Beverage bottlers who sell to supermarkets stack shrink-wrapped bottles and cartons on pallets, layer by layer. By hand this is slow and hard on backs. A robot that moves one pack at a time cannot keep up with a filling line. They need a layer palletizer: a machine that takes a whole layer of packs and sets it square on the stack.

Each machine is built to order for one plant and fits between equipment already there. Two handling robots from another supplier turn and space the packs as these travel past. The plant's own pallet conveyor runs in line with the machine. Packs are often wet, and the machine is wiped down daily. The plant fences the area, but its mechanics work beneath raised parts, so nothing may fall when power or a drive part fails.

The maker is a small machine builder with welding, machining, sheet metal and painting. It has regular suppliers of castings, mouldings, extrusions, gears, surface treatment, drives and controls.

| Need | Target or limit |
|---|---|
| Machines a year | 25 |
| Layer mass | up to 250 kg |
| Output | 300 layers an hour |
| Packs | 120 to 350 mm high |
| Pallets | 800 × 1,200 and 1,000 × 1,200 mm, either way round, 150 mm high |
| Stack | up to 2,000 mm with the pallet |
| Pallet conveyor | carries at 700 mm, 1,400 mm wide |
| Pack infeed | carries at 1,600 mm; open moving surface under the robots at least 2,700 × 1,500 mm |
| Space | 12.0 m long, 3.5 m wide, 5.2 m high |
| Machine mass | up to 8,000 kg |
| Supply | 3 × 400 V, 19 kW; air at 6 bar |
| Surroundings | indoors, wet packs, daily wiping |
| Safety | EN 415-4 |

## Design

**A fixed belt and a growing stack**

Packs arrive at 1,600 mm and the pallet stays at 700 mm. The first layer lands at 850 mm and the finished stack reaches 2,700 mm. Each layer therefore travels down 0.7 m at first and up about 1.0 m at the end. I have 3,600 / 300 = 12 s for it.

Since the pallet can't move vertically, the layer must. I hang a loading head that fits round the stack, with 1,468 mm between its side panels. It fetches a layer at table height and takes it to the stack.

Four columns would guide the head best. But two more box columns at about 370 kg and their rails at 145 kg each add over 1,000 kg to a machine I estimate at 7,000 kg, which breaks the limit. Two columns it is, and the head overhangs them. A layer that has just entered the head stands 1.06 m behind the belts and loads the guide rollers, 995 mm apart in height, with 2.45 × 1.06 / 0.995 = 2.6 kN, shared by both columns. Rollers of 125 mm run on a 70 mm square rail; their rating has to be checked against this and the head's own overhang.

**Letting go of 250 kg**

The layer rides on a plate that moves out over the stack and is then pulled from under it. Two half-plates parting sideways would halve the stroke. But they stay over the stack, so a pusher would have to bring the layer there, 1,680 mm further and in between the columns. One plate moving lengthwise 1,680 mm fetches the layer at the table itself.

The plate is 5 mm stainless sheet with four ribs 20 mm deep. Deeper ribs would be stiffer, but every millimetre adds to the drop. The release edge is bevelled to 1 mm.

At a friction of 0.4, pulling the plate out takes 250 × 9.81 × 0.4 = 980 N. Accelerating its 144 kg at 2.5 m/s² adds 360 N. A 2.2 kW gearmotor at 11:1 gives 1,400 N, and 3,500 N at peak, through two 32 mm toothed belts. Plate and layer at 1.45 m/s hold 0.5 × 394 × 1.45² = 414 J, and two shock absorbers take 440 J once the drive is cut.

Four bars square the layer while it is on the plate. The side bars open from 744 to 1,344 mm, and front and rear close to 750 mm, so either pallet fits either way round. The rear bar must let the layer in and then stand behind it, so it swings down on arms from a carriage. Stripping presses it with 980 N at 0.45 m below its pivot, or 440 N m. The gearmotor's brake holds 1,280 N m.

The side and front bars, and four guides on the tables, all use one kind of unit: two round racks, a pinion shaft and a 0.37 kW gearmotor. The seven share housings, pinions and shafts; rack lengths and gearmotor versions differ.

**Lifting on 19 kW**

Head and layer weigh about 1,500 kg. Raised at 1.2 m/s without balance, they need 1,500 × 9.81 × 1.2 = 17.7 kW, nearly the whole supply. So a 500 kg counterweight runs inside each column. That leaves 500 kg, or 4.9 kN and 5.9 kW. The motor can lift that, so I add no more.

One 7.5 kW servo drives both sides through a link shaft and two 45:1 reducers, so the head can't rack. It gives 24 × 45 / 0.175 = 6.2 kN before losses. Acceleration at 2.5 m/s² asks 4.9 + 2,500 × 2.5 / 1,000 = 11.2 kN, against a peak of 17 kN.

Each side hangs on a 75 mm steel-cord belt rated at 12 kN. At the drive's full peak it sees 750 × (9.81 + 4.8) = 11 kN. That is close, and the return strand's preload, still to be worked out, comes on top. So the acceleration limit in the controller matters.

If a belt goes slack or breaks, a switch on its strand vents the air from catchers that grip a rod beside each column. They hold 25 kN each and also grip when power or air is lost. For service, a pin through the column wall (not in the model yet) locks the counterweight.

**Feeding without stopping the robots**

One long belt would stop the robots each time a layer waits. Three belts let the grouping belt run on. It is 2,980 mm long with a 1,740 mm mat. The next belt closes up the layer, and the last presents it. The mats turn round 20 mm nose bars, which leaves only 40 mm undriven between them.

A pusher in an overhead gantry slides the layer on to the plate. A pusher that returned at belt height would have to wait for an empty belt. Mine lifts its bar 38° and returns over the next layer. The arms' lowest point then clears the belt by 459 mm. In the push, stop bolts take the load instead of the lift motor.

**Making 25 a year**

Tooling for castings wouldn't pay at this number. Frames are sawn tube and laser-cut plate in S235, welded and painted. Cheeks, column caps, pusher tracks and the floor beams' flanges and webs are S355. Long channels come in already folded. Welded frames vary, so I give them adjustment: eccentric guide rollers, shims under the track rollers, and shims between gantry and posts, with wide holes in the gantry's sides. The plate, side and front bars, table guides, pusher bar and rear blade are stainless 304, because wet packs rub on them. The pusher bar's rib and the rear blade's arms are mild steel, welded on with 309L filler, and only they are painted. Idlers and rack housings are acetal and need no grease.

Cables to the head pass through a 280 mm carrier beside the near column. The two smaller carriers bend at 90 mm, which is 7.5 diameters of their 12 mm motor cables. That is tight, and I expect to replace those cables first. Their supplier must confirm the bend, or the carriers need a wider one.

We stand the floor frame and far column, bring the finished head to it, and close with the near column. Crossbeam, hoist drive and belts follow, then stands, tables, gantry and switchgear. A covered window in each side panel lets a squaring motor come off its gear with the panel in place.

**What the machine meets**

- Layer of 250 kg: met by plate, rear bar and hoist with the forces above. The pusher has 1,050 N, and 2,800 N at peak, against 980 N of friction.
- Output: push 2.1 s, hoist 1.4, plate out 1.7, blade down 1.1, squaring 1.4, plate back 1.7, return 1.4. That is 10.8 s, or 333 layers an hour. Met on paper for the layers alone. The 1.2 s left on each give only 6 s to change the pallet after five tall layers, so some moves will have to overlap; which ones is to be worked out before release, then tested with real packs.
- Packs: met. The smallest height in the head is 420 mm above the plate. The side bars start 65 mm above it and reach a 120 mm pack.
- Pallets and conveyor: met. At the lowest working position the ribs pass 25 mm above the pallet, less the plate's sag. Sheet and ribs, 250,000 mm⁴ over 1,590 mm, give up to 5 mm under a full layer and their own weight; to be measured. A weak spot is overtravel: 25 mm too low, the plate lands on the pallet, and the overtravel switch trips only at 90 mm. At the buffers the head's front member is down to 690 mm and meets the conveyor too. Switch, slow zone and buffers must move up so that the head stops within those 25 mm, less the sag. From the slow zone's 0.3 m/s the brake alone takes 25 mm, so that speed must come down too. I still have to work out the places and the speed.
- Stack: met. Its top at 2,700 mm passes under the raised head at 2,940 mm.
- Infeed: met, at 1,600 mm, with 2,940 × 1,740 mm.
- Space: met, at 10.9 m with the front racks fully out, 3.12 m and 4.68 m.
- Mass: about 7,000 kg, an estimate; to be weighed.
- Supply: motor ratings add up to 21.6 kW, above 19 kW. They never all run at once: on the return, hoist, rear bar, squaring bars, pusher lift and belts take 7.5 + 2.6 + 1.1 + 0.75 + 4.5 = 16.5 kW. That is without losses, and accelerating a full layer takes the hoist alone to 11.2 × 1.2 = 13.4 kW. Which moves may coincide must be settled before release. To be tested, with the acceleration peaks.
- Air: met; only the catchers use it.
- Wet packs: met where they rub. The pusher bar and rear blade are stainless 304 like the other bars; on mild steel, the paint would wear where packs touch. Daily wiping isn't shown: the blackened guide rails and shafts need a finish that resists rust without oil, and sealing grades for drives and switchgear have to be specified.
- EN 415-4: missed so far, and with it the rule that nothing may fall when a drive part fails. Catchers, brakes, holes for lock pins and emergency stop are there; the assessment is still to be done. It must cover a broken link shaft, which leaves both belts taut, so that their switches don't see it. An encoder on each hoist pulley must vent the catchers as soon as the two disagree. Their mounts and safe inputs have to be worked out, as all 18 sockets of the fieldbus station are taken. It must also cover a broken belt, which drops a counterweight inside its column, and the raised pusher bar and rear blade, which only their gearmotors hold up. Each counterweight needs a sprung catcher of its own that grips when its belt goes slack; room for it in the column has to be worked out. Each swing shaft needs a second, spring-applied brake, closed whenever the arms stand still and sized for their weight, which makes both carriages heavier. Its torque, its seat and what the added mass asks of the drives have to be worked out.

I have yet to build these three changes, the encoders, the counterweights' catchers and the second brakes, into the model that follows. All three hold up its release.

design.py (build123d, millimetres) builds the pieces and their assembly, and ends with product, the parts list, where each made piece names the folder of its shop programs. Its other words: bodies: what moves as one, the first standing still; joins: how the copies of a body hold; joints: a tree, each at 0 in the pose drawn; stops: copies that meet at the end of a range; couples: gears, screws, belts and cables; cables: drawn only; order: each copy with the way it comes from, and how far; show: about six seconds of the product at work; slings: cloth or cord fast to two bodies; carries: the load of its use; yearly: how many are made in a year; spec: the ratings, loads, sizes and flows of such a product; drives: what moves each axis; tools: tool points with their payload. Part 1 of 6:

FILE: design.py
"""Two-column layer palletizer with low infeed: hoisted loading head, shuttle plate, four-sided centring, overhead pusher, three belt tables."""

import math
from collections import defaultdict
from contextlib import contextmanager

from build123d import *


# The packs travel toward -x. Side -1 is the near side, which carries the switchgear.
# The machine works inside the plant's fence, whose interlocked doors keep hands from all moving parts
SIDES = (-1, 1)
SIDE_NAME = {-1: "near", 1: "far"}
CLEARANCE = {3: 3.4, 4: 4.5, 5: 5.5, 6: 6.6, 8: 9, 10: 11, 12: 13.5, 16: 17.5, 20: 22}
PITCH = {3: 0.5, 4: 0.7, 5: 0.8, 6: 1, 8: 1.25, 10: 1.5, 12: 1.75, 14: 1.5, 16: 2, 20: 2.5, 24: 3, 25: 1.5}
WASHERS = {8: (8.4, 23, 4), 10: (10.5, 28, 4), 12: (13, 35, 5)}  # DIN 6340: bore, outside, thickness
WIDE_HOLE = {8: 14, 10: 16, 12: 18}  # under such a washer: takes up 3 each way between weldments
KEYS = {20: (6, 6, 3.5), 30: (8, 7, 4), 40: (12, 8, 5)}  # DIN 6885 for these shafts: width, height, depth in the shaft


def grid(firsts, seconds):
    return [(a, b) for a in firsts for b in seconds]


def about(middle, half):
    return (middle - half, middle + half)


def mid(span):
    return (span[0] + span[1]) / 2


def extent(span):
    return span[1] - span[0]


def spaced(first, last, count):
    return [first + (last - first) * k / (count - 1) for k in range(count)]


def sided(side, span):
    return tuple(sorted(side * v for v in span))


# Floor frame
BEAM_X, BEAM_Y, BEAM_Z = (-1630, 1570), 1160, (150, 360)
BEAM_W, FLANGE_T, WEB_T = 250, 15, 10
WEB_Z = (BEAM_Z[0] + FLANGE_T, BEAM_Z[1] - FLANGE_T)
END_FEET_X, MID_FOOT = (-1520, 1460), (260, 70)
STIFFENERS_X = (-20, 520)
TIES_X, TIE_Z, TIE_SECTION = (425, 1275), 260, (250, 160, 5)
TIE_BOLTS = grid(about(0, 70), about(0, 40))
END_PLATE_T, BUFFER_PAD, HEAD_BUFFER_X, HOIST_PAD, HOIST_PAD_T = 15, 70, 345, 110, 20
EARTH_T, BEAM_EARTH = 1.5, (1545, 80)  # earth studs
TIE_HALF = BEAM_Y - WEB_T / 2 - END_PLATE_T

# Columns
COLUMN_X, COLUMN_Z, COLUMN_WALL = (-20, 530), (380, 4200), 8
COLUMN_IN, COLUMN_OUT = about(BEAM_Y, BEAM_W / 2)
COLUMN_BOLTS = grid((-80, 575), about(0, 92))
COLUMN_PLATE_T = 20
TOP_Z = COLUMN_Z[1] + COLUMN_PLATE_T
FENCE_HOLES = grid((170, 320), (2730, 2880, 3950, 4100))
LOCK_X, LOCKS_Z = 260, (940, 1490)
RAIL_X, RAIL_SIZE, RAIL_LENGTH = 45, 70, 1890  # two lengths to a column, to fit the phosphating bath
RAILS_Z, RAIL_HOLES = (400, 400 + RAIL_LENGTH), spaced(45, RAIL_LENGTH - 45, 7)
RAIL_PIN_D, RAIL_PIN_LENGTH = 12, 40  # keeps the lengths in line at their joint
RAIL_SCREWS_Z = [start + z for start, z in grid(RAILS_Z, RAIL_HOLES)]
SWITCHES_X, SWITCH_Z, SWITCH_SCREWS, SWITCH_HEAD, SWITCH_TAIL, SWITCH_SIZE = (250, 325, 400), 2055, about(0, 30), 65, 45, 40
SWITCH_GAP = 10  # half of the switches' sensing range
DUCT_X, DUCT_Z, DUCT_DEPTH, DUCT_WALL = (COLUMN_X[1], 860), (2170, 4180), 130, 3
CROSSBEAM_X, CROSSBEAM_HALF, CROSSBEAM_SECTION = 460, 1000, (160, 200, 5)
CROSSBEAM_BOLTS, CROSSBEAM_HOLES = [(340, 830), (340, 980), (420, 1070), (495, 1070)], grid(about(0, 35), (780, 900))
SAFETY_ROD = (-90, 1360)

# Hoist: AT10 belts, 75 wide, on pulleys of 110 teeth
BELT_T, BELT_PITCH = 4, 10
HOIST_AXIS, HOIST_TEETH, HOIST_R, HOIST_BELT_W, HOIST_RATIO = (45, 4470), 110, 174, 75, 45
REDUCER_Y, REDUCER_LENGTH = 790, 295
REDUCER_BOLTS = grid(about(0, 120), (30, 210))
SERVO_BOLTS = grid(about(0, 76), about(0, 76))  # IEC flange FF215 with a 180 spigot
SERVO_LENGTH, ADAPTER_LENGTH, STUB, JOINT_LENGTH = 390, 70, 60, 165
STUB_KEY, JOINT_LOCK = 45, 30  # each joint is keyed to its stub, with a set screw on the key
LINK_FLOAT, LINK_SLIDE = 6, 35  # the far joint's float at work, and how far each joint slides on the tube when unpinned
LINK_Y = (SERVO_LENGTH + JOINT_LENGTH - 40 - REDUCER_Y, REDUCER_Y - ADAPTER_LENGTH - JOINT_LENGTH + 40)
KEEPERS_X, GUARD_Y = about(HOIST_AXIS[0], HOIST_R + BELT_T + 31), (1240, 1255)
FOOT_ROLLER_R, FOOT_ROLLER_Z, FOOT_ROLLER_TRAVEL = 50, 500, 12  # the belts return round the column's foot
FOOT_ROLLERS_X = about(HOIST_AXIS[0], HOIST_R - FOOT_ROLLER_R)
HOIST_RANGE, BUFFER_LENGTH, HOIST_BUFFER = (-2250, 100), 50, 100  # from buffer to buffer; the head works between -2100 and 0
CLAMP_BACK = 6
HOIST_CLAMP_LENGTH, HOIST_CLAMP_SCREWS, CLAMP_TRAVEL, JACKS = 300, grid((-130, -70, 70, 130), about(0, 48)), 8, about(0, 52)
SLACK_SWITCHES_X = [HOIST_AXIS[0] + strand + SWITCH_GAP + SWITCH_HEAD + SWITCH_SIZE / 2 for strand in (-HOIST_R, HOIST_R + BELT_T)]  # head's strand, weight's strand
WEIGHT_X, WEIGHT_Z, WEIGHT_Y = (15, 495), (710, 1860), (60, 95)  # 22 clear of the column's side walls
WEIGHT_BAR_X, WEIGHT_BAR_DEPTH, WEIGHT_CLAMP_Z = HOIST_AXIS[0] + HOIST_R + BELT_T + CLAMP_BACK, 180, 1680
BORE_X, BORE_HALF = (COLUMN_X[0] + COLUMN_WALL, COLUMN_X[1] - COLUMN_WALL), BEAM_W / 2 - COLUMN_WALL
SHOE_T, SHOE_PLAY, SHOE_SCREWS = 20, 2, grid((60, 110), (BORE_HALF - mid(WEIGHT_Y),))  # from the corner of the column's bore
LANDING = (WEIGHT_BAR_X + WEIGHT_BAR_DEPTH / 2, 0)
LANDING_Z = WEIGHT_Z[0] - HOIST_RANGE[1] - HOIST_BUFFER
FEED_HOLE_D, FEED_HOLES, KEY_HOLE_D = 92, grid((0,), (-205, 0, 205)), 40  # to feed the belt into the pinned counterweight's clamp, with a key hole before each screw
HATCH_SIZE, HATCH_SCREWS = (214, 540), grid(about(0, 95), (-255, 0, 255))
BELT_HOLE = (0, FOOT_ROLLER_Z - FOOT_ROLLER_R - BELT_T / 2)  # 8 clear of the belt's edges, which the rollers' flanges guide within 1

# Loading head, at the height at which it stands
HEAD_X, HEAD_Y, HEAD_Z = (-2120, 1680), 850, (2940, 3420)
SIDE_DEPTH, SIDE_WALL, FRONT_DEPTH = 110, 5, 170
HEAD_WEB, HEAD_IN = HEAD_Y - SIDE_WALL, HEAD_Y - SIDE_DEPTH
PANEL_T, PANEL_X, PANEL_LOW = 6, (-1945, 660), 3006
PANEL_POSTS = grid((-1790, -1300, -300, 520), (3100, 3380))
COVER_POSTS = grid((900, 1630), (3100, 3380))
SENSOR_HOLES = grid((-750, -675, -600), (3200, 3280)) + grid((-1890, -1785), (3210,))
HAND_HOLES = {40: [(-2010, 3355)], 70: grid((-1180, -440), (3360,)), 80: [(-2000, 3260), (-1890, 3340)]}
INSPECTION, INSPECTION_COVER, INSPECTION_SCREWS = (-710, 3075), (400, 120), grid(about(0, 186), about(0, 46))
INSPECTION_HOLES, PANEL_SLOT = grid(about(INSPECTION[0], 110), INSPECTION[1:]), (-1410, 3390)
STACK_EYE, STACK_EYE_SCREWS, STACK_EYE_T = (-1830, 2805), grid((-1850,), (2960, 2990)), 8
EYE_AIM, SWIVEL_REACH, SWIVEL_T, SWIVEL_SCREWS = 37, 60, 5, grid((25,), about(0, 22))  # the beam crosses the pallet's middle to a reflector on the far cheek
REFLECTOR_X = STACK_EYE[0] + round(2 * (HEAD_Y - SWIVEL_REACH) / math.tan(math.radians(EYE_AIM)))
MOTOR_WINDOW, MOTOR_WINDOW_SIZE, MOTOR_COVER_SCREWS = (-1000, 3238), (300, 116), grid(about(0, 164), about(0, 68))  # a centring motor comes off its gear through it
CHEEK_X, CHEEK_Z, CHEEK_T = (-175, 370), (2680, 3840), 15
CHEEK_BOLTS_X, CHEEK_BOLTS_Z = (-60, 300), (3100, 3230, 3360)
STRIKE_Z = TIE_Z + TIE_SECTION[1] / 2 + HOIST_PAD_T + HOIST_BUFFER - HOIST_RANGE[0]
GUIDE_ROLLER_D, BOSS_LENGTH, BOSS_SEAT, ROLLER_BUSH_D = 125, 118, 46, 32
GUIDE_ROLLERS = grid(about(RAIL_X, (RAIL_SIZE + GUIDE_ROLLER_D) / 2 + 0.1), (2760, 3755))
SIDE_ROLLERS_Z, SIDE_ROLLER_SCREWS = (2760, 3580), grid(about(0, 32), about(0, 52))
SIDE_ROLLER_HOLES = [(RAIL_X + dx, z + dz) for z in SIDE_ROLLERS_Z for dx, dz in SIDE_ROLLER_SCREWS]
YOKE_AT, YOKE_SIZE, YOKE_BOLTS = (312, 3780), 100, grid(about(0, 25), about(0, 25))
ARM_FACE, ARM_T = HOIST_AXIS[0] - HOIST_R - BELT_T - CLAMP_BACK, 20
ARM_CLAMP_Z, CATCHER_Z, CATCHER_BOLTS = 3250, 3060, grid(about(0, 28), about(0, 70))
JACK_LUG_Z, JACK_X = ARM_CLAMP_Z + HOIST_CLAMP_LENGTH / 2 + CLAMP_TRAVEL + 2, ARM_FACE + 13
CHAIN_X, CHAIN_W, CHAIN_H, CHAIN_R, CHAIN_TOP, CHAIN_PAD_T = 705, 280, 60, 161, 4300, 10
CHAIN_ENDS_Z, CHAIN_SCREWS = (3000, 3370), about(0, 110)
LEAD_HOLE, HEAD_EARTH = 20, (588, 3150)
HEAD_CABLE_HOLE, ROOF_CABLE_HOLE, PLATE_CABLE_HOLE, HEAD_LANE_Z = (705, 3230), (610, -776), (-1600, 3150), 3300

# Shuttle plate: AT10 belts, 32 wide, on pulleys of 32 teeth
PLATE_X, PLATE_TOP, PLATE_T, PLATE_HALF, PLATE_STROKE = (200, 1665), 3000, 5, 810, 1680
RELEASE_LAND, RELEASE_ANGLE = 1, 15  # the edge over which the packs drop
ENTRY_LAND, LOADING_STEP = 2.5, 1  # the edge over which they enter is bevelled too, and stops this far below the mat
CARRIER_X, CARRIER_SECTION = (220, 1400), (30, 40)
PLATE_ROLLERS_X, PLATE_RIBS_X = spaced(280, 1375, 4), spaced(325, 1360, 4)
TRACK_SECTION, HEAD_TRACK_X = (65, 30, 6), (-1620, 1560)
HEAD_TRACK_Z, TRACK_ROLLER_R = HEAD_Z[0] + SIDE_WALL + TRACK_SECTION[0] / 2, TRACK_SECTION[0] / 2 - TRACK_SECTION[2] - 0.25
ROLLER_SHIM_T = 3  # under each track roller, fitted from 0 to 6 to the welded frames as measured, for 0.4 of side play
BUMPER_LENGTH = 15
PLATE_RANGE = (-PLATE_STROKE - 5, 5)  # beyond it a shock absorber on each side takes 25 more, and the plate's tail still clears gantry and mat
ABSORBER_D, ABSORBER_LENGTH, ABSORBER_AT, ABSORBER_SET, ABSORBER_SCREWS = 25, 140, (803, 2975), 95, about(0, 22)
ABSORBER_BLOCK_LENGTH, ABSORBER_NUT = 70, (30, 8)  # its lock nut: across flats, thick
PLATE_STOPS_X = [end + travel + side * ABSORBER_SET for end, travel, side in zip(CARRIER_X, PLATE_RANGE, SIDES)]
PLATE_STOP_SCREWS = [(x + dx, ABSORBER_AT[1]) for x, dx in grid(PLATE_STOPS_X, ABSORBER_SCREWS)]
PULLEY_TEETH, PULLEY_R, BELT_W, BELT_INSET = 32, 50, 32, 69
PLATE_DRIVE, PLATE_IDLER, PLATE_CLAMP_X = (-1990, 3001), (1615, 3001), 1405
BELT_CLAMPS, CLAMP_H = {"Belt clamp": 240, "Pusher clamp": 200}, 16  # 12 and 10 teeth to each belt end, at 235 N a tooth
TENSION_PLATE_T, IDLER_PAD_T, PULLEY_FLANGE = 3, 12, 3.5
ECCENTRIC = 5  # each idler's thread lies this far above its wheel: turning the stud tensions the belt

# Centring units: two round racks, a pinion shaft and a gearmotor on one wall
PALLET_X = -800
RACKS, RACK_D, PINION_R, PINION_UP = about(0, 340), 30, 20, 33
HOUSING_DEPTH, HOUSING_SCREWS = 100, [(-17, -23), (17, 50)]
HOUSING_X, HOUSING_Z, HOUSING_THREAD, POCKET_D, POCKET_DEPTH, BUSH_PLAY = about(0, 25), (-30, 65), 22, 46, 36, 0.1
SMALL_GEAR_SCREWS = grid(about(0, 22), (-32, 60))
UNIT_SCREWS = [(side * (RACKS[1] + u), w) for side in SIDES for u, w in HOUSING_SCREWS] + [(u, PINION_UP + w) for u, w in SMALL_GEAR_SCREWS]
BAR_T, COLLAR_W = 8, 16
SIDE_RACK_Z, SIDE_BAR_Y, SIDE_RACK_LENGTH, SIDE_STROKE = 3090, 372, 490, 300
FRONT_RACK_Z, FRONT_BAR_X, FRONT_RACK_LENGTH, FRONT_RANGE = 3180, -1430, 955, (-100, 255)
FRONT_BUSH_AT, FRONT_BUSH_LENGTH, BUSH_PLATE_T, BUSH_ARM_Z, BUSH_SCREWS = 296, 50, 6, -60, grid(about(0, 25), (0,))  # a second bush to each front rack
SIDE_BAR_HALF, SIDE_BAR_TOP_HALF, SIDE_BAR_Z = 600, 565, (-25, 75)
FLARE_ANGLE, FLARE_LENGTH, FLARE_R, FLARE_TOP = 15, 115, 10, 13  # the flares lead a layer in from 30 aside
BLADE_Z, BLADE_HALF = (3015, 3060), 650

# Rear bar: a carriage on two L-shaped belts, with arms that swing the blade down
REAR_DRIVE, REAR_BELT_W, REAR_INSET = (422, 3620), 25, 18.5
REAR_WHEELS = {"Front wheel": (-698, 3243, 73), "Corner wheel": (327, 3315, 145), "Back wheel": (75, 3440, 120)}
REAR_RAIL_X, REAR_RAIL_Z, REAR_RAIL_SCREWS = (-500, 610), 3139, spaced(-425, 535, 9)
REAR_RAIL_SLOT = 2  # the middle screw places each rail; the others pass through slots, which keep its height
REAR_BLOCKS_X, REAR_BLOCK_LENGTH, REAR_BLOCK_H, REAR_BLOCK_SCREWS = (400, 560), 84, 36, grid(about(0, 17.5), about(0, 17.5))
REAR_PLATE_Y = (HEAD_IN - PANEL_T - REAR_BLOCK_H - 10, HEAD_IN - PANEL_T - REAR_BLOCK_H)
REAR_CLAMP, REAR_CLAMP_LENGTH, REAR_CLAMP_SCREWS = (235, 3159), 90, about(0, 30)  # 9 teeth at 184 N on an endless belt, against 1250 N at peak
REAR_PLATE_SCREWS = [(x + dx, REAR_RAIL_Z + dz) for x in REAR_BLOCKS_X for dx, dz in REAR_BLOCK_SCREWS]
REAR_PIVOT, REAR_TIE, REAR_ARMS_Y, REAR_REACH = (520, 3490), (385, 3500), 300, 95
REAR_TIE_SIZE, TORQUE_TUBE = 60, (50, 50, 4, (-25, -150))
SWING_SPARE, SWING_STOP_X, SWING_STOP_Z, SWING_BUMPERS = 1, (-165, -77), (-70, -20), (-90, -56)  # degrees from each working position to its stop; from the pivot
REAR_CHAIN_Y, REAR_CHAIN_ENDS, REAR_CHAIN_BEND, REAR_TRAY_X = -640, (400, 215), 885, (262, 1000)  # the swing motor's cable carrier, on the yoke
REAR_STROKE, REAR_SWING, REAR_GEAR_Y, BEARING_PAD_T = 850, 100, 120, 10
REAR_PLATE_X = (REAR_CLAMP[0] - REAR_CLAMP_LENGTH / 2, REAR_PIVOT[0] + 92)  # toe and heel
REAR_ABSORBER_D, REAR_ABSORBER_LENGTH, REAR_ABSORBER_NUT = 14, 90, (19, 6)  # toe and heel meet one at each end of the stroke, which takes 12 more
STOP_SECTION, STOP_LENGTH, STOP_SCREWS_X, STOP_AXIS, STOP_SET = (100, 50, 10), 40, (30, 85), 39, 30  # its angle; from the corner: screws, absorber, absorber's head
REAR_STOPS = [(edge + travel + side * STOP_SET, z) for edge, travel, side, z in zip(REAR_PLATE_X, (-REAR_STROKE, 0), SIDES, (3128, 3200))]
REAR_STOP_SCREWS = [(x - side * along, z) for (x, z), side in zip(REAR_STOPS, SIDES) for along in STOP_SCREWS_X]

# Bought drive parts
SHAFT_D, SMALL_SHAFT_D, SWING_SHAFT_D, LEAD_IN = 30, 20, 40, 0.5
GEAR_SCREWS, GEAR_DEPTH, GEAR_END, GEAR_LOCK, GEAR_KEY = grid(about(0, 45), about(0, 45)), 120, 145, 133, 100
GEAR_THREADS = {SHAFT_D: 8, SWING_SHAFT_D: 10}  # in a gearmotor's flange, by its hollow shaft
SMALL_GEAR_END, SMALL_GEAR_PIN, SMALL_GEAR_KEY = 56, 46, 80
BEARING_SCREWS = {SHAFT_D: grid(about(0, 42.5), (0,)), SMALL_SHAFT_D: grid(about(0, 35.5), (0,)), SWING_SHAFT_D: grid(about(0, 72), (0,))}
BEARINGS = {SHAFT_D: ("Bearing", 10), SMALL_SHAFT_D: ("Small bearing", 8), SWING_SHAFT_D: ("Large bearing", 12)}  # piece and screw
HUB_PLAY, WHEEL_PRESS = 0.03, 0.08  # reamed or bored for h9 bar; acetal on a bearing ring
PULLEY_END, PULLEY_LOCK, PULLEY_KEYS, PINION_PIN, HUB_LOCK = 41, 30, {SHAFT_D: 56, SMALL_SHAFT_D: 50}, 36, 35
HUBS = {SHAFT_D: (50, 50, 56), SWING_SHAFT_D: (64, 80, 80)}  # outside, length beyond the arm's middle, key
KEY_GAP, KEY_RUN = 0.3, 6  # over the key; each keyway runs on beside its hub, so that the key is laid in there and driven home
STUD_THREAD, STUD_BEARING_D, STUD_BEARING_W = {"Long": 42, "Short": 28}, 47, 20
RING_GROOVE_D, RING_GROOVE, RING_T = 49.5, (STUD_BEARING_W / 2, STUD_BEARING_W / 2 + 1.85), 1.75  # DIN 472 47, on the side away from the stud's shank
WHEEL_OFFSET = 2  # a rear wheel stands this far beyond its bearing, which leaves 4.65 behind the ring
RIVET_NUT_D, RIVET_NUT_LENGTH = 11, 18  # M8

# Belt tables
TABLE_TOP, TABLE_Y, TABLE_Z, TABLE_DEPTH = 1600, 930, (1397, 1597), 50
TABLES = {"Transfer": (1700, 3720), "Middle": (3720, 5420), "Grouping": (5420, 8400)}
MAT_T, MAT_HALF, SPROCKET_R, SPROCKET_W, SPROCKET_KEY, SHAFT_INSET, TABLE_SHAFT_Z = 8, 870, 45, 40, 36, 72, 1458
NOSE_R, NOSE_INSET, NOSE_BAR_W, NOSE_SCREWS = 10, 20, 65, grid((35,), spaced(-800, 800, 5))  # the mats meet nose to nose, with 40 undriven between them
NOSE_FLOAT = 6  # each nose bar is fixed at its middle screw, and grows along slots under the others
SHOULDER_D, SHOULDER_THREAD = 6, 7  # the screws of strips and nose bars tighten steel on steel, so the plastic carries no preload
NOSE_BEAM, NOSE_BEAM_INSET, MID_BEARING_SCREWS = (100, 60, 5), 80, about(0, 32)
MAT_ROLLER_R, MAT_ROLLER_Z, SNUB_INSET, TAIL_INSET, MAT_SAG = 25, 1470, 158, 40, (330, 200)  # the snub roller wraps the mat 150 degrees round the sprockets
SPROCKETS_Y, SPROCKET_LOCK = spaced(-765, 765, 10), 12
STRIPS_Y, STRIP_T, STRIP_INSETS = spaced(-800, 800, 9), 20, (92, 78)
TABLE_MOTOR_X, TABLE_MOTOR_BOX = {"Transfer": 120, "Middle": -5, "Grouping": -5}, 98
BEARERS = {"Transfer": 4, "Middle": 3, "Grouping": 7}  # 390 apart at most: the strips sag about 1 under a layer
RETURN_BAR_H, RETURN_BAR_SCREWS = 40, about(0, 700)
GUIDES_X, GUIDE_Z, GUIDE_Y, GUIDE_STROKE, GUIDE_RACK_LENGTH = (2900, 4270), 1640, 880, 500, 670
GUIDE_WALL_T, GUIDE_WALL_SCREWS = 8, grid(about(0, 355), (1415, 1490))
EYE_RAILS = {"Transfer": (2040, 360), "Middle": (5050, 720), "Grouping": (7870, 360)}
PHOTOCELL_SCREWS = grid((0,), about(0, 25))
EYE_RAIL_SCREWS, EYE_RAIL_T, EYE_Z = grid(about(0, 150), (1560,)), 5, 1660
TABLE_CABLE_Z, MOTOR_CABLE_X, GUIDE_CABLE_X = 1420, 155, 450
TABLE_EARTHS = {table: (end - 170, 1550) for table, (_, end) in TABLES.items()}

# Stands
STAND_X, STAND_Y, STAND_RAIL, STAND_TUBE, STAND_WALL = (2140, 5300), 1145, 120, 80, 5
STAND_LEGS_X, STAND_BEAMS_X = (2220, 4470, 5250), (2220, 3500, 3980, 5250)
END_STAND_Y, END_RAIL, END_TUBE = 950, 90, 70
END_LEGS_X, END_BEAMS_X = (5900, 8250), (5900, 7075, 8250)
LEG_LOW, LEG_PLATE_T, TABLE_SCREW_Y = 190, 15, 895
BRACE_Z, BRACE_SECTION = (230, 1090), (40, 6)
LINK_SCREW, LINK_T = (1530, 0), 12
STRAP_SCREWS, STRAP_T = grid(about(0, 20), (1255, 1305)), 6  # two in the leg, two in the rail
GUSSET_SCREWS = grid((2390,), (1305, 1355))
RAIL_NUTS = [(x + dx, z) for x in STAND_LEGS_X for dx, z in STRAP_SCREWS[1::2]] + GUSSET_SCREWS

# Pusher gantry
GANTRY_X, GANTRY_Y, GANTRY_Z = (1700, 4190), 760, (2380, 2810)
GANTRY_WEB = GANTRY_Y - SIDE_WALL
POSTS = {"Wide": (2230, 180), "Slim": (3500, 100)}
KNEE_Z, KNEE_R, KNEE_T, KNEE_FLANGE_T, KNEE_SHIM_T = (2400, 2790), 200, 6, 10, 4
KNEE_SCREWS = grid(about(0, 30), (2520, 2610))
PUSHER_DRIVE, PUSHER_IDLER, GANTRY_TRACK_X = (4110, 2720), (1768, 2720), (1710, 4180)
GANTRY_CABLE_HOLES = ((2360, 2785), (3700, 2785))  # near, far
GUARD_HOLES, POST_HOLES = grid(about(0, 58), about(0, 56)), grid((-40,), spaced(1550, 2510, 9))
END_BLOCK_SCREWS, GANTRY_BACK_T = grid((680, 730), (2755,)), 10
BUFFER_Z, BUFFER_BLOCK = 2490, (60, 25, 90)  # a block on each track holds the back plate beside its buffer
BUFFER_BLOCK_SCREWS = grid((GANTRY_WEB - BUFFER_BLOCK[1] / 2,), about(BUFFER_Z, 20))
PUSHER_PIVOT, PUSHER_RANGE, PUSHER_ARMS_Y, PUSHER_LUGS_Y = (3200, 2560), (-1275, 750), 210, 150
PUSHER_PLATE_Y, PUSHER_ROLLERS, PUSHER_TUBE, PUSHER_TUBE_H = (700, 720), (-165, 185), (110, -80, 60), 80
PUSHER_EDGES, STRIKERS_Y = (-140, 160), 693  # a pad on each edge of the carriage meets a buffer, which takes 25 more
FRONT_BUFFERS, BACK_BUFFERS = (grid(about(0, y), (BUFFER_Z,)) for y in (704, STRIKERS_Y))
GANTRY_EARTH = (GANTRY_CABLE_HOLES[0][0], 2600)
ARM_STOP, STOP_POST_W = (-5, -260), 40  # from the pivot
PUSHER_BAR_X, PUSHER_BAR_Z, PUSHER_TILT, PUSHER_LIFT = (-520, -515), (-940, -690), 10, 38
PUSHER_RIB = (40, 80, 3)
TRAY_X, TRAY_Y, TRAY_W = (1720, 4180), -690, 140
TOP_CHAIN_W, TOP_CHAIN_H, TOP_CHAIN_R, TOP_CHAIN_BEND = 120, 40, 90, 3880
TOP_CHAIN_ENDS, TOP_CHAIN_SCREWS, SHELF_EARTH = (2980, PUSHER_PIVOT[0] + PUSHER_TUBE[0]), about(0, 25), 78
PROFILE_X, PROFILE_Z, PROFILE_SECTION, PROFILE_FLANGE = (150, 2460), 2065, (60, 80, 3), (6, 180)
PROFILE_SCREWS_X, PROFILE_ROWS, PROFILE_HOLES_X = ((190, 350), (2200, 2340)), about(0, 70), (1430,)
PROFILE_SCREWS = [grid(xs, [PROFILE_Z + z for z in PROFILE_ROWS]) for xs in PROFILE_SCREWS_X]  # at the column, at the post

# Switchgear frame beside the near column
RACK_POSTS_X, RACK_POST_Y, RACK_Z, SOLE_T = (670, 1410), (-1270, -1150), (370, 1960), 10
SOLE_SCREWS = grid((780, 1300), about(0, 90))
DEVICE_X, DEVICE_Y, BOARD_T = mid(RACK_POSTS_X), RACK_POST_Y[1], 4
INVERTERS_X, INVERTER_Z, MODULE_Z, VALVES_Z = spaced(DEVICE_X - 215, DEVICE_X + 215, 3), 1510, 1720, 1880
DEVICE_SCREWS = about(0, 70)
BOX_Z, BOX_SIZE, BOX_DEPTH = 875, 600, 120
BOX_SCREWS, LID_SCREWS = grid(about(0, 240), about(0, 240)), grid(about(0, 285), about(0, 285))
BOX_OUTLET, OUTLET_SIZE, BOX_INLETS, SOCKET_SCREWS = (0, 200), (540, 30), grid((150,), spaced(-220, -40, 3)), about(0, 55)
BOX_WALL, BOX_EARTH, LID_EARTH = 2, (-240, -130), (-205, -130)
LEADS_D = [18, 14, 12, 12, 12, 12, 12, 6, 12, 12, 12, 7, 6, 6, 6, 7, 6, 6, 6, 12, 12, 12, 12, 14, 12, 6, 6, 6, 6, 6, 6]  # the cables that leave the box, from left to right
LEAD_GAP, TERMINALS_Z, TERMINAL_SCREWS = 7, 60, about(0, 280)
TERMINALS = [sum(LEADS_D[:k]) + d / 2 + k * LEAD_GAP - (sum(LEADS_D) + LEAD_GAP * (len(LEADS_D) - 1)) / 2 for k, d in enumerate(LEADS_D)]
RISER_Y, DEVICE_BACK_Y = -1090, -1108
PCB_AT, PCB_SIZE, PCB_HOLES = (-120, -130), (120, 70), grid(about(0, 54), about(0, 29))
PCB_INPUT_X, PCB_OUTPUTS_X, PCB_ROW = -38, (-12, 12, 36), 26
STOP_Z, AIR_Z, AIR_SCREWS = 1290, 600, (-85, 275)

# The flag on the far cheek stands before the three switches when the plate is level with the tables.
# The one on the near cheek passes a slow-down switch 300 before each buffer, beyond which the safety controller allows 0.3 m/s,
# and trips an overtravel switch 60 before it. The brake stops the head in 210 from 1.2 m/s, and in 25 from 0.3 m/s
LOADING, LIMITS = TABLE_TOP - LOADING_STEP - PLATE_TOP, (60, 300)
FLAG_X, FLAG_H, FLAG_Z = (SWITCHES_X[0] - 25, SWITCHES_X[-1] + 25), 60, SWITCH_Z + SWITCH_HEAD - LOADING
OVERTRAVEL = [(x, FLAG_Z + end + side * (FLAG_H / 2 - before) - SWITCH_HEAD) for x, before in zip(SWITCHES_X[::2], LIMITS) for end, side in zip(HOIST_RANGE, SIDES)]
COLUMN_SWITCHES = {-1: OVERTRAVEL, 1: grid(SWITCHES_X, (SWITCH_Z,))}


# ---------------------------------------------------------------- features
ALONG = {"X": (1, 0, 0), "Y": (0, 1, 0), "Z": (0, 0, 1)}
CENTRE = [(0, 0)]


def prism(sketch, axis, span, mode=Mode.ADD):
    """Extrudes a sketch along an axis. Its two coordinates are (y, z) for X, (x, z) for Y and (x, y) for Z."""
    start = {"X": Plane.YZ.offset(span[0]), "Y": Plane.XZ.offset(-span[0]), "Z": Plane.XY.offset(span[0])}[axis]
    extrude(start * sketch, amount=extent(span), dir=ALONG[axis], mode=mode)


def circles(d, spots=CENTRE, bore=0):
    with BuildSketch() as sketch:
        with Locations(*spots):
            Circle(d / 2)
            if bore:
                Circle(bore / 2, mode=Mode.SUBTRACT)
    return sketch.sketch


def rectangles(w, h, spots=CENTRE, r=0):
    with BuildSketch() as sketch:
        with Locations(*spots):
            RectangleRounded(w, h, r) if r else Rectangle(w, h)
    return sketch.sketch


def rectangle(first, second, r=0):
    return rectangles(extent(first), extent(second), [(mid(first), mid(second))], r)


def outline(corners, r=0):
    turning = sum(a[0] * b[1] - b[0] * a[1] for a, b in zip(corners, corners[1:] + corners[:1]))
    with BuildSketch() as sketch:
        Polygon(*(corners if turning > 0 else corners[::-1]), align=None)
        if r:
            fillet(sketch.vertices(), r)
    return sketch.sketch


def hexagon(across_flats):
    with BuildSketch() as sketch:
        RegularPolygon(across_flats / 2, 6, major_radius=False)
    return sketch.sketch


def toothed(r, teeth, depth, gap):
    """A wheel with trapezoid tooth gaps."""
    with BuildSketch() as sketch:
        Circle(r)
        with PolarLocations(r, teeth, start_angle=180 / teeth):
            Polygon((-depth, -gap * 0.3), (1, -gap * 0.6), (1, gap * 0.6), (-depth, gap * 0.3), align=None, mode=Mode.SUBTRACT)
    return sketch.sketch


def box_section(w, h, wall, centre=(0, 0)):
    with BuildSketch() as sketch:
        with Locations(centre):
            RectangleRounded(w, h, 2 * wall)
            RectangleRounded(w - 2 * wall, h - 2 * wall, wall, mode=Mode.SUBTRACT)
    return sketch.sketch


# Channels longer than the shop's brake come in as folded lengths, and are sawn, drilled and hole-sawn here; their corners are drawn sharp
def channel_section(w, h, wall):
    """Its back lies along the first coordinate, its legs rise along the second."""
    return outline([(-w / 2, 0), (w / 2, 0), (w / 2, h), (w / 2 - wall, h), (w / 2 - wall, wall), (wall - w / 2, wall), (wall - w / 2, h), (-w / 2, h)])


def side_section(side, back, z, depth, wall=SIDE_WALL):
    """A channel along X with its back at y = side * back and its legs toward the middle of the machine."""
    corners = [(back, z[0]), (back, z[1]), (back - depth, z[1]), (back - depth, z[1] - wall), (back - wall, z[1] - wall), (back - wall, z[0] + wall), (back - depth, z[0] + wall), (back - depth, z[0])]
    return outline([(side * y, height) for y, height in corners])


def belt_loop(wheels, thickness=BELT_T):
    """An endless belt round wheels (x, z, radius), listed anticlockwise. A wheel on the belt's back has a negative radius."""
    wheels = [(Vector(x, z), r if r > 0 else r - thickness) for x, z, r in wheels]
    leaves = []
    for (here, r), (there, r_next) in zip(wheels, wheels[1:] + wheels[:1]):
        step = there - here
        leaves.append(math.atan2(step.Y, step.X) - math.acos((r - r_next) / step.length))
    with BuildSketch() as sketch:
        for offset, mode in ((thickness, Mode.ADD), (0, Mode.SUBTRACT)):
            with BuildLine():
                for k, (centre, r) in enumerate(wheels):
                    wrap = (leaves[k] - leaves[k - 1]) % math.tau - (math.tau if r < 0 else 0)
                    arc = [centre + Vector(math.cos(a), math.sin(a)) * (r + offset) for a in spaced(leaves[k - 1], leaves[k - 1] + wrap, 3)]
                    there, r_next = wheels[(k + 1) % len(wheels)]
                    ThreePointArc(*arc)
                    Line(arc[2], there + Vector(math.cos(leaves[k]), math.sin(leaves[k])) * (r_next + offset))
            make_face(mode=mode)
    return sketch.sketch


def block(x, y, z, mode=Mode.ADD):
    prism(rectangle(x, y), "Z", z, mode)


def rounds(axis, d, span, spots=CENTRE):
    prism(circles(d, spots), axis, span)


def holes(axis, d, span, spots=CENTRE):
    prism(circles(d, spots), axis, span, Mode.SUBTRACT)


def point(axis, level, spot):
    return {"X": (level, *spot), "Y": (spot[0], level, spot[1]), "Z": (*spot, level)}[axis]


def countersunk(axis, size, face, back, spots):
    """Through holes for ISO 10642 screws, sunk at the face."""
    holes(axis, CLEARANCE[size], sorted((face, back)), spots)
    inward = Vector(ALONG[axis]) * math.copysign(1, back - face)
    with Locations(*[Plane(point(axis, face, spot), z_dir=inward) for spot in spots]):
        Cone(1.12 * size, size / 2, 0.62 * size, align=(Align.CENTER, Align.CENTER, Align.MIN), mode=Mode.SUBTRACT)


def blind_hole(d, depth, mouth):
    """Along the Z of the plane mouth, with the drill's point."""
    revolve(mouth.location * (Plane.XZ * outline([(0, 0), (d / 2, 0), (d / 2, depth), (0, depth + 0.3 * d)])), Axis(mouth.origin, mouth.z_dir), mode=Mode.SUBTRACT)


def moved(spots, centre):
    return [(a + centre[0], b + centre[1]) for a, b in spots]


def middle_and_others(row):
    k = len(row) // 2
    return [row[k]], row[:k] + row[k + 1:]


def swapped(spots):
    return [(b, a) for a, b in spots]


def stud_hole(wheel_at):
    return (wheel_at[0], wheel_at[1] + ECCENTRIC)


def slots(d, travel, spots=CENTRE, angle=0):
    with BuildSketch() as sketch:
        with Locations(*spots):
            SlotCenterToCenter(2 * travel, d, rotation=angle)
    return sketch.sketch


def turned(profile):
    """Revolves (radius, z) corners about Z."""
    revolve(Plane.XZ * outline(profile), Axis.Z)


def swung(corners, angle):
    """Where (x, z) corners lie on an arm that reaches them after turning by angle about Y."""
    cos, sin = math.cos(math.radians(angle)), math.sin(math.radians(angle))
    return [(x * cos - z * sin, x * sin + z * cos) for x, z in corners]


def key_top(d):
    return d / 2 + KEYS[d][1] - KEYS[d][2]


def keyed_bore(d, span, lock=None, play=0):
    """A hub's bore along Z, with its keyway toward +X and the thread of a set screw over the key."""
    holes("Z", d + play, span)
    block((0, key_top(d) + KEY_GAP), about(0, KEYS[d][0] / 2), span, Mode.SUBTRACT)
    if lock:
        holes("X", 6, (0, 2 * d), [(0, lock)])


def box_tube(axis, span, w, h, wall):
    with BuildPart() as tube:
        prism(box_section(w, h, wall), axis, span)
    return tube.part


def sheet_cover(w, h, screw, screws):
    with BuildPart() as cover:
        prism(rectangles(w, h, r=8), "Z", (0, 2))
        holes("Z", CLEARANCE[screw], (0, 2), screws)
    return cover.part


# ---------------------------------------------------------------- floor frame
def make_lower_flange():
    with BuildPart() as flange:
        block(BEAM_X, about(0, BEAM_W / 2), (0, FLANGE_T))
        holes("Z", 24, (0, FLANGE_T), grid(END_FEET_X, (0,)) + grid(MID_FOOT[:1], about(0, MID_FOOT[1])))
    return flange.part


def make_upper_flange():
    with BuildPart() as flange:
        block(BEAM_X, about(0, BEAM_W / 2), (0, FLANGE_T))
        holes("Z", CLEARANCE[20], (0, FLANGE_T), COLUMN_BOLTS)
        holes("Z", 12, (0, FLANGE_T), SOLE_SCREWS + [LINK_SCREW])
        holes("Z", CLEARANCE[6], (0, FLANGE_T), [BEAM_EARTH])
    return flange.part


def beam_web(span, foot_x, bolts):
    with BuildPart() as web:
        prism(rectangle(span, WEB_Z), "Y", about(0, WEB_T / 2))
        prism(rectangles(70, 290, [(foot_x, WEB_Z[0])], 15), "Y", about(0, WEB_T), Mode.SUBTRACT)
        if bolts:
            holes("Y", CLEARANCE[12], about(0, WEB_T), bolts)
    return web.part


def make_front_web():
    return beam_web((BEAM_X[0], mid(BEAM_X)), END_FEET_X[0], [])


def make_rear_web():
    return beam_web((mid(BEAM_X), BEAM_X[1]), END_FEET_X[1], [spot for x in TIES_X for spot in moved(TIE_BOLTS, (x, TIE_Z))])


def make_stiffener():
    with BuildPart() as plate:
        prism(rectangles((BEAM_W - WEB_T) / 2, extent(WEB_Z)), "X", about(0, WEB_T / 2))
    return plate.part


def make_roller_lug():
    with BuildPart() as lug:
        prism(outline([(-40, BEAM_Z[1]), (40, BEAM_Z[1]), (25, FOOT_ROLLER_Z + 35), (-25, FOOT_ROLLER_Z + 35)]), "Y", about(0, 5))
        prism(slots(CLEARANCE[12], FOOT_ROLLER_TRAVEL, [(0, FOOT_ROLLER_Z)], 90), "Y", about(0, 5), Mode.SUBTRACT)  # tensions the belt's return
    return lug.part


def make_landing_post():
    with BuildPart() as post:
        rounds("Z", 90, (BEAM_Z[1], LANDING_Z))
        holes("Z", 12, about(LANDING_Z, 25))
    return post.part


def make_rod_lug():
    with BuildPart() as lug:
        block(about(0, 40), (COLUMN_OUT - SAFETY_ROD[1], 40), (0, FLANGE_T))
        holes("Z", 20, (0, FLANGE_T))
    return lug.part


def make_floor_tie():
    return box_tube("Y", about(0, TIE_HALF), *TIE_SECTION)


def make_buffer_pad():
    with BuildPart() as pad:
        prism(rectangles(BUFFER_PAD, BUFFER_PAD, r=8), "Z", (0, END_PLATE_T))
        holes("Z", 12, (0, END_PLATE_T))
    return pad.part


def make_hoist_pad():  # under each of the head's buffers, and on the cheek that meets it
    with BuildPart() as pad:
        prism(rectangles(HOIST_PAD, HOIST_PAD, r=8), "Z", (0, HOIST_PAD_T))
        holes("Z", 12, (0, HOIST_PAD_T))
    return pad.part


def make_tie_plate():
    with BuildPart() as plate:
        prism(rectangles(*TIE_SECTION[:2], r=10), "Y", about(0, END_PLATE_T / 2))
        holes("Y", 12, about(0, END_PLATE_T), TIE_BOLTS)
    return plate.part


# ---------------------------------------------------------------- columns and hoist
def column(side):
    outer, inner, front = sided(side, (0, BEAM_W)), sided(side, (-BEAM_W, 0)), about(COLUMN_X[0], 20)
    with BuildPart() as tube:
        prism(box_section(extent(COLUMN_X), BEAM_W, COLUMN_WALL, (mid(COLUMN_X), 0)), "Z", COLUMN_Z)
        holes("Y", 16, outer, FENCE_HOLES)  # plain, for the fence's rivet nuts, which stand 14 inside
        holes("Y", 8, outer, PROFILE_SCREWS[0])
        holes("Y", 60, outer, grid((LOCK_X,), LOCKS_Z))  # a service pin through a bush holds the counterweight
        holes("Y", 8, inner, grid((RAIL_X,), RAIL_SCREWS_Z))
        holes("Y", 5, inner, [(x, z + dz) for x, z in COLUMN_SWITCHES[side] for dz in SWITCH_SCREWS])
        holes("X", FEED_HOLE_D, front, [BELT_HOLE, *moved(FEED_HOLES, (0, WEIGHT_CLAMP_Z))])
        holes("X", KEY_HOLE_D, front, moved(swapped(HOIST_CLAMP_SCREWS), (0, WEIGHT_CLAMP_Z)))
        holes("X", 6, front, moved(HATCH_SCREWS, (0, WEIGHT_CLAMP_Z)))
    return tube.part


def make_hatch_cover():
    return sheet_cover(*HATCH_SIZE, 6, HATCH_SCREWS)


def make_near_column():
    return column(-1)


def make_far_column():
    return column(1)


def make_column_base():
    with BuildPart() as plate:
        prism(rectangle((-130, 620), about(0, 145), 15), "Z", (0, COLUMN_PLATE_T))
        prism(rectangles(extent(COLUMN_X) - 2 * COLUMN_WALL, BEAM_W - 2 * COLUMN_WALL, [(mid(COLUMN_X), 0)], COLUMN_WALL), "Z", (0, COLUMN_PLATE_T), Mode.SUBTRACT)
        prism(rectangle((-200, 20), about(0, 66)), "Z", (0, COLUMN_PLATE_T), Mode.SUBTRACT)
        holes("Z", CLEARANCE[20], (0, COLUMN_PLATE_T), COLUMN_BOLTS)
    return plate.part


def make_column_cap():
    through = about(0, COLUMN_PLATE_T / 2)
    with BuildPart() as plate:
        prism(outline([(-120, 770), (555, 770), (555, COLUMN_OUT + 10), (40, COLUMN_OUT + 10), (-55, SAFETY_ROD[1] + 35), (-120, SAFETY_ROD[1] + 35)], 12), "Z", through)
        prism(rectangles(40, HOIST_BELT_W + 25, [(HOIST_AXIS[0] + HOIST_R, BEAM_Y)], 10), "Z", through, Mode.SUBTRACT)
        prism(rectangle((COLUMN_X[1] + 4, 600), (1170, 1240), 8), "Z", through, Mode.SUBTRACT)  # cable way
        holes("Z", 5, through, [(x + dx, BEAM_Y) for x, dx in grid(SLACK_SWITCHES_X, SWITCH_SCREWS)])
        holes("Z", 16, through, moved(REDUCER_BOLTS, (HOIST_AXIS[0], REDUCER_Y)) + CROSSBEAM_BOLTS)
        holes("Z", CLEARANCE[20], through, [SAFETY_ROD])
    return plate.part


def make_pulley_guard():
    x, z = HOIST_AXIS
    with BuildPart() as plate:
        half = [(140, TOP_Z), (240, z - 80), (240, z + 35), (185, z + 35), (30, z - 115)]
        prism(outline([(x + a, b) for a, b in half] + [(x - a, b) for a, b in half[::-1]]), "Y", about(0, extent(GUARD_Y) / 2))
        holes("Y", CLEARANCE[12], about(0, 10), grid(KEEPERS_X, (z,)))
    return plate.part


LOCK_BUSH = [(20, 0.5), (20.5, 0), (28.9, 0), (29.9, 1), (29.9, 6), (40, 6), (40, 15), (39, 16), (21, 16), (20, 15)]


def make_lock_bush():
    with BuildPart() as bush:
        turned(LOCK_BUSH)
    return bush.part


def make_guide_rail():
    with BuildPart() as rail:
        block(about(0, RAIL_SIZE / 2), (-RAIL_SIZE, 0), (0, RAIL_LENGTH))
        countersunk("Y", 8, -RAIL_SIZE, 0, grid((0,), RAIL_HOLES))
        for end, side in zip((0, RAIL_LENGTH), SIDES):
            blind_hole(RAIL_PIN_D, RAIL_PIN_LENGTH / 2 + 2, Plane((0, -RAIL_SIZE / 2, end), z_dir=(0, 0, -side)))
    return rail.part


def make_chain_duct():
    with BuildPart() as duct:
        prism(channel_section(extent(DUCT_X), DUCT_DEPTH, DUCT_WALL), "Z", DUCT_Z)
    return duct.part


def make_chain_pad():
    with BuildPart() as pad:
        prism(rectangles(CHAIN_W, 60, r=5), "Z", (0, CHAIN_PAD_T))
        holes("Z", 6, (0, CHAIN_PAD_T), grid(CHAIN_SCREWS, (0,)))
    return pad.part


def make_crossbeam():
    with BuildPart() as tube:
        prism(box_section(*CROSSBEAM_SECTION), "Y", about(0, CROSSBEAM_HALF))
        holes("Z", 40, (0, CROSSBEAM_SECTION[1]), [(x, side * y) for side in SIDES for x, y in CROSSBEAM_HOLES])
    return tube.part


def make_crossbeam_foot():
    with BuildPart() as plate:
        prism(rectangle((305, 555), (790, 1105), 10), "Z", about(0, END_PLATE_T / 2))
        holes("Z", CLEARANCE[16], about(0, END_PLATE_T), CROSSBEAM_BOLTS)
    return plate.part


def shaft(d, span, keyways=(), pins=(), pin_d=0, bore=0):
    """Bright bar or tube along Y, with keyways on top, or cross-drilled along Z for spring pins."""
    wide, _, deep = KEYS[d]
    with BuildPart() as bar:
        prism(circles(d, bore=bore), "Y", span)
        chamfer([rim for rim in bar.edges().filter_by(GeomType.CIRCLE) if rim.radius > d / 2 - 1], LEAD_IN)
        for way in keyways:
            prism(slots(wide, (extent(way) - wide) / 2, [(0, mid(way))], 90), "Z", (d / 2 - deep, d), Mode.SUBTRACT)
        if pins:
            holes("Z", pin_d, about(0, d), grid((0,), pins))
    return bar.part


def keyway(face, length, way):
    """For a key whose end lies at a hub's face, and which is driven in from way."""
    return tuple(sorted((face - way * length, face + way * (length + KEY_RUN))))


def end_keyway(face, length, way):
    """The same at a shaft's end, where it runs out."""
    return tuple(sorted((face - way * length, face + way * 10)))


def make_link_shaft():
    """A tube: it whirls at 4600 rpm and runs at 3000. Its pins carry 36 N m at peak."""
    return shaft(SHAFT_D, LINK_Y, pins=(LINK_Y[0] + 20, LINK_Y[1] - 20), pin_d=10, bore=20)


def make_weight_slab():
    thick = extent(WEIGHT_Y)
    with BuildPart() as slab:
        block(WEIGHT_X, about(0, thick / 2), WEIGHT_Z)
        holes("Y", 42, about(0, thick), [(LOCK_X, LOCKS_Z[0])])
        for end in WEIGHT_Z:
            holes("Z", 10, about(end, 28), [(wall - side * x, 0) for wall, side in zip(BORE_X, SIDES) for x, _ in SHOE_SCREWS])
    return slab.part


def make_weight_bar():
    with BuildPart() as bar:
        block((0, WEIGHT_BAR_DEPTH), about(0, WEIGHT_Y[0]), WEIGHT_Z)
        holes("X", 10, (0, 28), moved(swapped(HOIST_CLAMP_SCREWS), (0, WEIGHT_CLAMP_Z)))
    return bar.part


def make_weight_shoe():
    """Runs in one corner of the column, clear of the seam, the screws and the hand holes. Its wide holes let it be set to the bore as measured."""
    play, land = SHOE_PLAY, 40
    with BuildPart() as shoe:
        prism(outline([(play, play + 10), (play + 10, play), (land, play), (land + 8, 20), (132, 20), (132, 60), (20, 60), (play, land)], 3), "Z", about(0, SHOE_T / 2))
        holes("Z", WIDE_HOLE[10], about(0, SHOE_T), SHOE_SCREWS)
    return shoe.part

# ---------------------------------------------------------------- loading head
def head_side(side):
    web = sided(side, (HEAD_WEB, HEAD_Y))
    with BuildPart() as member:
        prism(side_section(side, HEAD_Y, HEAD_Z, SIDE_DEPTH), "X", (HEAD_X[0] + SIDE_WALL, HEAD_X[1]))
        holes("Y", 34, web, [PLATE_DRIVE] + moved(grid(RACKS, (0,)), (PALLET_X, SIDE_RACK_Z)))
        holes("Y", CLEARANCE[16], web, [stud_hole(PLATE_IDLER)])
        holes("Y", CLEARANCE[12], web, SENSOR_HOLES + grid(CHEEK_BOLTS_X, CHEEK_BOLTS_Z))
        for d, spots in HAND_HOLES.items():
            holes("Y", d, web, spots)
        holes("Y", 70, web, INSPECTION_HOLES)
        holes("Y", 5, web, moved(INSPECTION_SCREWS, INSPECTION))
        holes("Y", CLEARANCE[6], web, PANEL_POSTS + COVER_POSTS)
        holes("Y", CLEARANCE[10], web, PLATE_STOP_SCREWS)
        if side < 0:
            holes("Y", CLEARANCE[10], web, moved(BEARING_SCREWS[SHAFT_D], PLATE_DRIVE))
            holes("Y", 5, web, STACK_EYE_SCREWS)
            holes("Y", CLEARANCE[6], web, [HEAD_EARTH])
            holes("Y", 80, web, [HEAD_CABLE_HOLE])
            holes("Z", 42, about(HEAD_Z[1], 10), [ROOF_CABLE_HOLE])
        else:
            holes("Y", CLEARANCE[8], web, moved(GEAR_SCREWS, PLATE_DRIVE))
            holes("Y", LEAD_HOLE, web, [PLATE_CABLE_HOLE])
    return member.part


def make_near_head_side():
    return head_side(-1)


def make_far_head_side():
    return head_side(1)


def make_head_front():
    with BuildPart() as member:
        prism(side_section(-1, -HEAD_X[0], HEAD_Z, FRONT_DEPTH), "Y", about(0, HEAD_IN))
        web = (HEAD_X[0], HEAD_X[0] + SIDE_WALL)
        holes("X", 34, web, grid(RACKS, (FRONT_RACK_Z,)))
        holes("X", CLEARANCE[6], web, moved(UNIT_SCREWS, (0, FRONT_RACK_Z)))
    return member.part


def make_head_cap():
    with BuildPart() as cap:
        prism(rectangle(about(0, SIDE_DEPTH / 2), HEAD_Z), "X", (0, SIDE_WALL))
        holes("X", 30, (0, SIDE_WALL), [(0, FRONT_RACK_Z)])
    return cap.part


def track(side, span, stops=()):
    with BuildPart() as rail:
        prism(side_section(side, 0, about(0, TRACK_SECTION[0] / 2), *TRACK_SECTION[1:]), "X", span)
        if stops:
            holes("Y", CLEARANCE[10], about(0, 10), moved(stops, (0, -HEAD_TRACK_Z)))
    return rail.part


def make_near_plate_track():
    return track(-1, HEAD_TRACK_X, PLATE_STOP_SCREWS)


def make_far_plate_track():
    return track(1, HEAD_TRACK_X, PLATE_STOP_SCREWS)


def make_track_stop():
    base, leg, wall = STOP_SECTION
    with BuildPart() as stop:
        prism(outline([(0, 0), (base, 0), (base, wall), (wall, wall), (wall, leg), (0, leg)]), "Z", about(0, STOP_LENGTH / 2))
        holes("Y", 8, (0, wall), grid(STOP_SCREWS_X, (0,)))
        holes("X", REAR_ABSORBER_D, (0, wall), [(STOP_AXIS, 0)])
    return stop.part


def make_absorber_block():
    back = HEAD_WEB - TRACK_SECTION[2] - ABSORBER_AT[0]
    with BuildPart() as seat:
        block(about(0, ABSORBER_BLOCK_LENGTH / 2), (back - 55, back), about(0, 20))
        holes("X", ABSORBER_D, about(0, ABSORBER_BLOCK_LENGTH / 2))
        holes("Y", 10, about(back, 19), grid(ABSORBER_SCREWS, (0,)))
    return seat.part


def make_backing_strip():
    with BuildPart() as strip:
        block(about(0, 30), about(0, END_PLATE_T / 2), (CHEEK_BOLTS_Z[0] - 30, CHEEK_BOLTS_Z[-1] + 30))
        holes("Y", 12, about(0, END_PLATE_T), grid((0,), CHEEK_BOLTS_Z))
    return strip.part


def make_panel_post():
    with BuildPart() as post:
        rounds("Z", 16, (0, HEAD_WEB - HEAD_IN))
        for end in (0, HEAD_WEB - HEAD_IN):
            holes("Z", 6, about(end, 22))
    return post.part


def make_chain_bracket():
    with BuildPart() as bracket:
        prism(box_section(40, 100, 6), "X", about(0, CHAIN_W / 2))
        holes("Y", 6, (-20, 0), grid(CHAIN_SCREWS, (0,)))
    return bracket.part


def side_panel(side):
    face, back = side * (HEAD_IN - PANEL_T), side * HEAD_IN
    through = sorted((face, back))
    fixed, floating = middle_and_others(grid(REAR_RAIL_SCREWS, (REAR_RAIL_Z,)))
    with BuildPart() as panel:
        corners = [(PANEL_X[0], PANEL_LOW), (PANEL_X[1], PANEL_LOW), (PANEL_X[1], HEAD_Z[1]), (540, HEAD_Z[1]), (500, 3690), (340, 3690), (-40, HEAD_Z[1]), (PANEL_X[0], HEAD_Z[1])]
        prism(outline(corners, 5), "Y", through)
        holes("Y", 34, through, moved(grid(RACKS, (0,)), (PALLET_X, SIDE_RACK_Z)))
        holes("Y", 24, through, [REAR_DRIVE])
        holes("Y", CLEARANCE[8], through, moved(BEARING_SCREWS[SMALL_SHAFT_D], REAR_DRIVE) + REAR_STOP_SCREWS)
        holes("Y", CLEARANCE[16], through, [stud_hole(wheel) for wheel in REAR_WHEELS.values()])
        holes("Y", CLEARANCE[6], through, fixed)
        prism(slots(CLEARANCE[6], REAR_RAIL_SLOT, floating), "Y", through, Mode.SUBTRACT)
        prism(rectangles(*MOTOR_WINDOW_SIZE, [MOTOR_WINDOW], 12), "Y", through, Mode.SUBTRACT)
        holes("Y", 5, through, moved(MOTOR_COVER_SCREWS, MOTOR_WINDOW))
        holes("Y", 40, through, HAND_HOLES[70])
        prism(slots(24, 68, [PANEL_SLOT]), "Y", through, Mode.SUBTRACT)
        countersunk("Y", 6, face, back, PANEL_POSTS + moved(UNIT_SCREWS, (PALLET_X, SIDE_RACK_Z)))
    return panel.part


def make_near_side_panel():
    return side_panel(-1)


def make_far_side_panel():
    return side_panel(1)


def make_motor_cover():
    return sheet_cover(350, 156, 5, MOTOR_COVER_SCREWS)


def make_inspection_cover():
    return sheet_cover(*INSPECTION_COVER, 5, INSPECTION_SCREWS)


def make_bearing_pad():
    with BuildPart() as pad:
        prism(rectangles(100, 60, r=8), "Z", (0, BEARING_PAD_T))
        holes("Z", 24, (0, BEARING_PAD_T))
        holes("Z", 8, (0, BEARING_PAD_T), BEARING_SCREWS[SMALL_SHAFT_D])
    return pad.part


def make_idler_pad():  # spreads the belt's pull over the channel's web
    with BuildPart() as pad:
        prism(rectangles(110, 110, r=8), "Z", (0, IDLER_PAD_T))
        holes("Z", CLEARANCE[16], (0, IDLER_PAD_T))
    return pad.part


def make_stack_eye_bracket():
    x, through = STACK_EYE_SCREWS[0][0], about(0, STACK_EYE_T / 2)
    with BuildPart() as bracket:
        prism(rectangle(about(x, 12), (STACK_EYE[1] - 70, STACK_EYE_SCREWS[1][1] + 15), 5), "Y", through)
        prism(rectangle((x - 50, x + 85), about(STACK_EYE[1], 36), 6), "Y", through)
        prism(rectangles(12, 44, grid((x - 30, x + 65), STACK_EYE[1:]), 4), "Y", through, Mode.SUBTRACT)
        holes("Y", CLEARANCE[5], through, moved(SWIVEL_SCREWS, STACK_EYE))
        holes("Y", CLEARANCE[5], through, STACK_EYE_SCREWS)
    return bracket.part


def make_tension_plate():
    with BuildPart() as plate:
        prism(rectangles(70, 110, r=5), "Z", (0, TENSION_PLATE_T))
        holes("Z", CLEARANCE[16], (0, TENSION_PLATE_T))
    return plate.part


def make_side_cover():
    with BuildPart() as cover:
        prism(rectangle((PANEL_X[1] + 4, HEAD_X[1]), (PANEL_LOW, HEAD_Z[1]), 5), "Y", about(0, 1))
        holes("Y", CLEARANCE[6], about(0, 1), COVER_POSTS)
    return cover.part


def make_cheek():
    through = about(0, CHEEK_T / 2)
    with BuildPart() as cheek:
        prism(rectangle(CHEEK_X, CHEEK_Z, 15), "Y", through)
        prism(rectangle(about(HEAD_BUFFER_X, HOIST_PAD / 2 + 10), (CHEEK_Z[0] - 20, STRIKE_Z + HOIST_PAD_T), 8), "Y", through, Mode.SUBTRACT)
        holes("Y", 80.4, through, GUIDE_ROLLERS)
        holes("Y", CLEARANCE[5], through, [(REFLECTOR_X - x, STACK_EYE[1] + z) for x, z in SWIVEL_SCREWS])
        holes("Y", CLEARANCE[12], through, grid(CHEEK_BOLTS_X, CHEEK_BOLTS_Z))
        holes("Y", CLEARANCE[10], through, moved(YOKE_BOLTS, YOKE_AT) + SIDE_ROLLER_HOLES)
    return cheek.part


SEAT_R, SEAT_Z = (ROLLER_BUSH_D + 0.05) / 2, BOSS_LENGTH - BOSS_SEAT  # a plain seat for the roller's eccentric bush, and a pocket for its nut
ROLLER_BOSS = [(29, -9), (30, -10), (54, -10), (55, -9), (55, 0), (40, 0), (40, BOSS_LENGTH - 1), (39, BOSS_LENGTH), (SEAT_R + 1, BOSS_LENGTH), (SEAT_R, BOSS_LENGTH - 1), (SEAT_R, SEAT_Z), (29, SEAT_Z)]


def make_roller_boss():
    with BuildPart() as boss:
        turned(ROLLER_BOSS)
    return boss.part


FLAG_REACH = COLUMN_IN - SWITCH_SIZE - SWITCH_GAP - HEAD_Y - CHEEK_T


def make_switch_flag():
    return box_tube("X", FLAG_X, FLAG_REACH, FLAG_H, 5)


def make_jack_lug():
    with BuildPart() as lug:
        block((ARM_FACE - JACK_X, 12), about(0, 12.5), (0, 30))
        holes("Z", 10, (0, 30))
    return lug.part


def make_hoist_arm():
    root, tip = HEAD_Y + CHEEK_T, SAFETY_ROD[1] + 50
    with BuildPart() as arm:
        prism(outline([(root, 2950), (tip, 2950), (tip, 3170), (BEAM_Y + 70, 3450), (root, 3450)]), "X", about(0, ARM_T / 2))
        holes("X", 10, about(0, ARM_T), moved(swapped(HOIST_CLAMP_SCREWS), (BEAM_Y, ARM_CLAMP_Z)))
        holes("X", CLEARANCE[10], about(0, ARM_T), moved(CATCHER_BOLTS, (SAFETY_ROD[1], CATCHER_Z)))
    return arm.part


def make_yoke():
    return box_tube("Y", about(0, HEAD_Y - END_PLATE_T), YOKE_SIZE, YOKE_SIZE, 5)
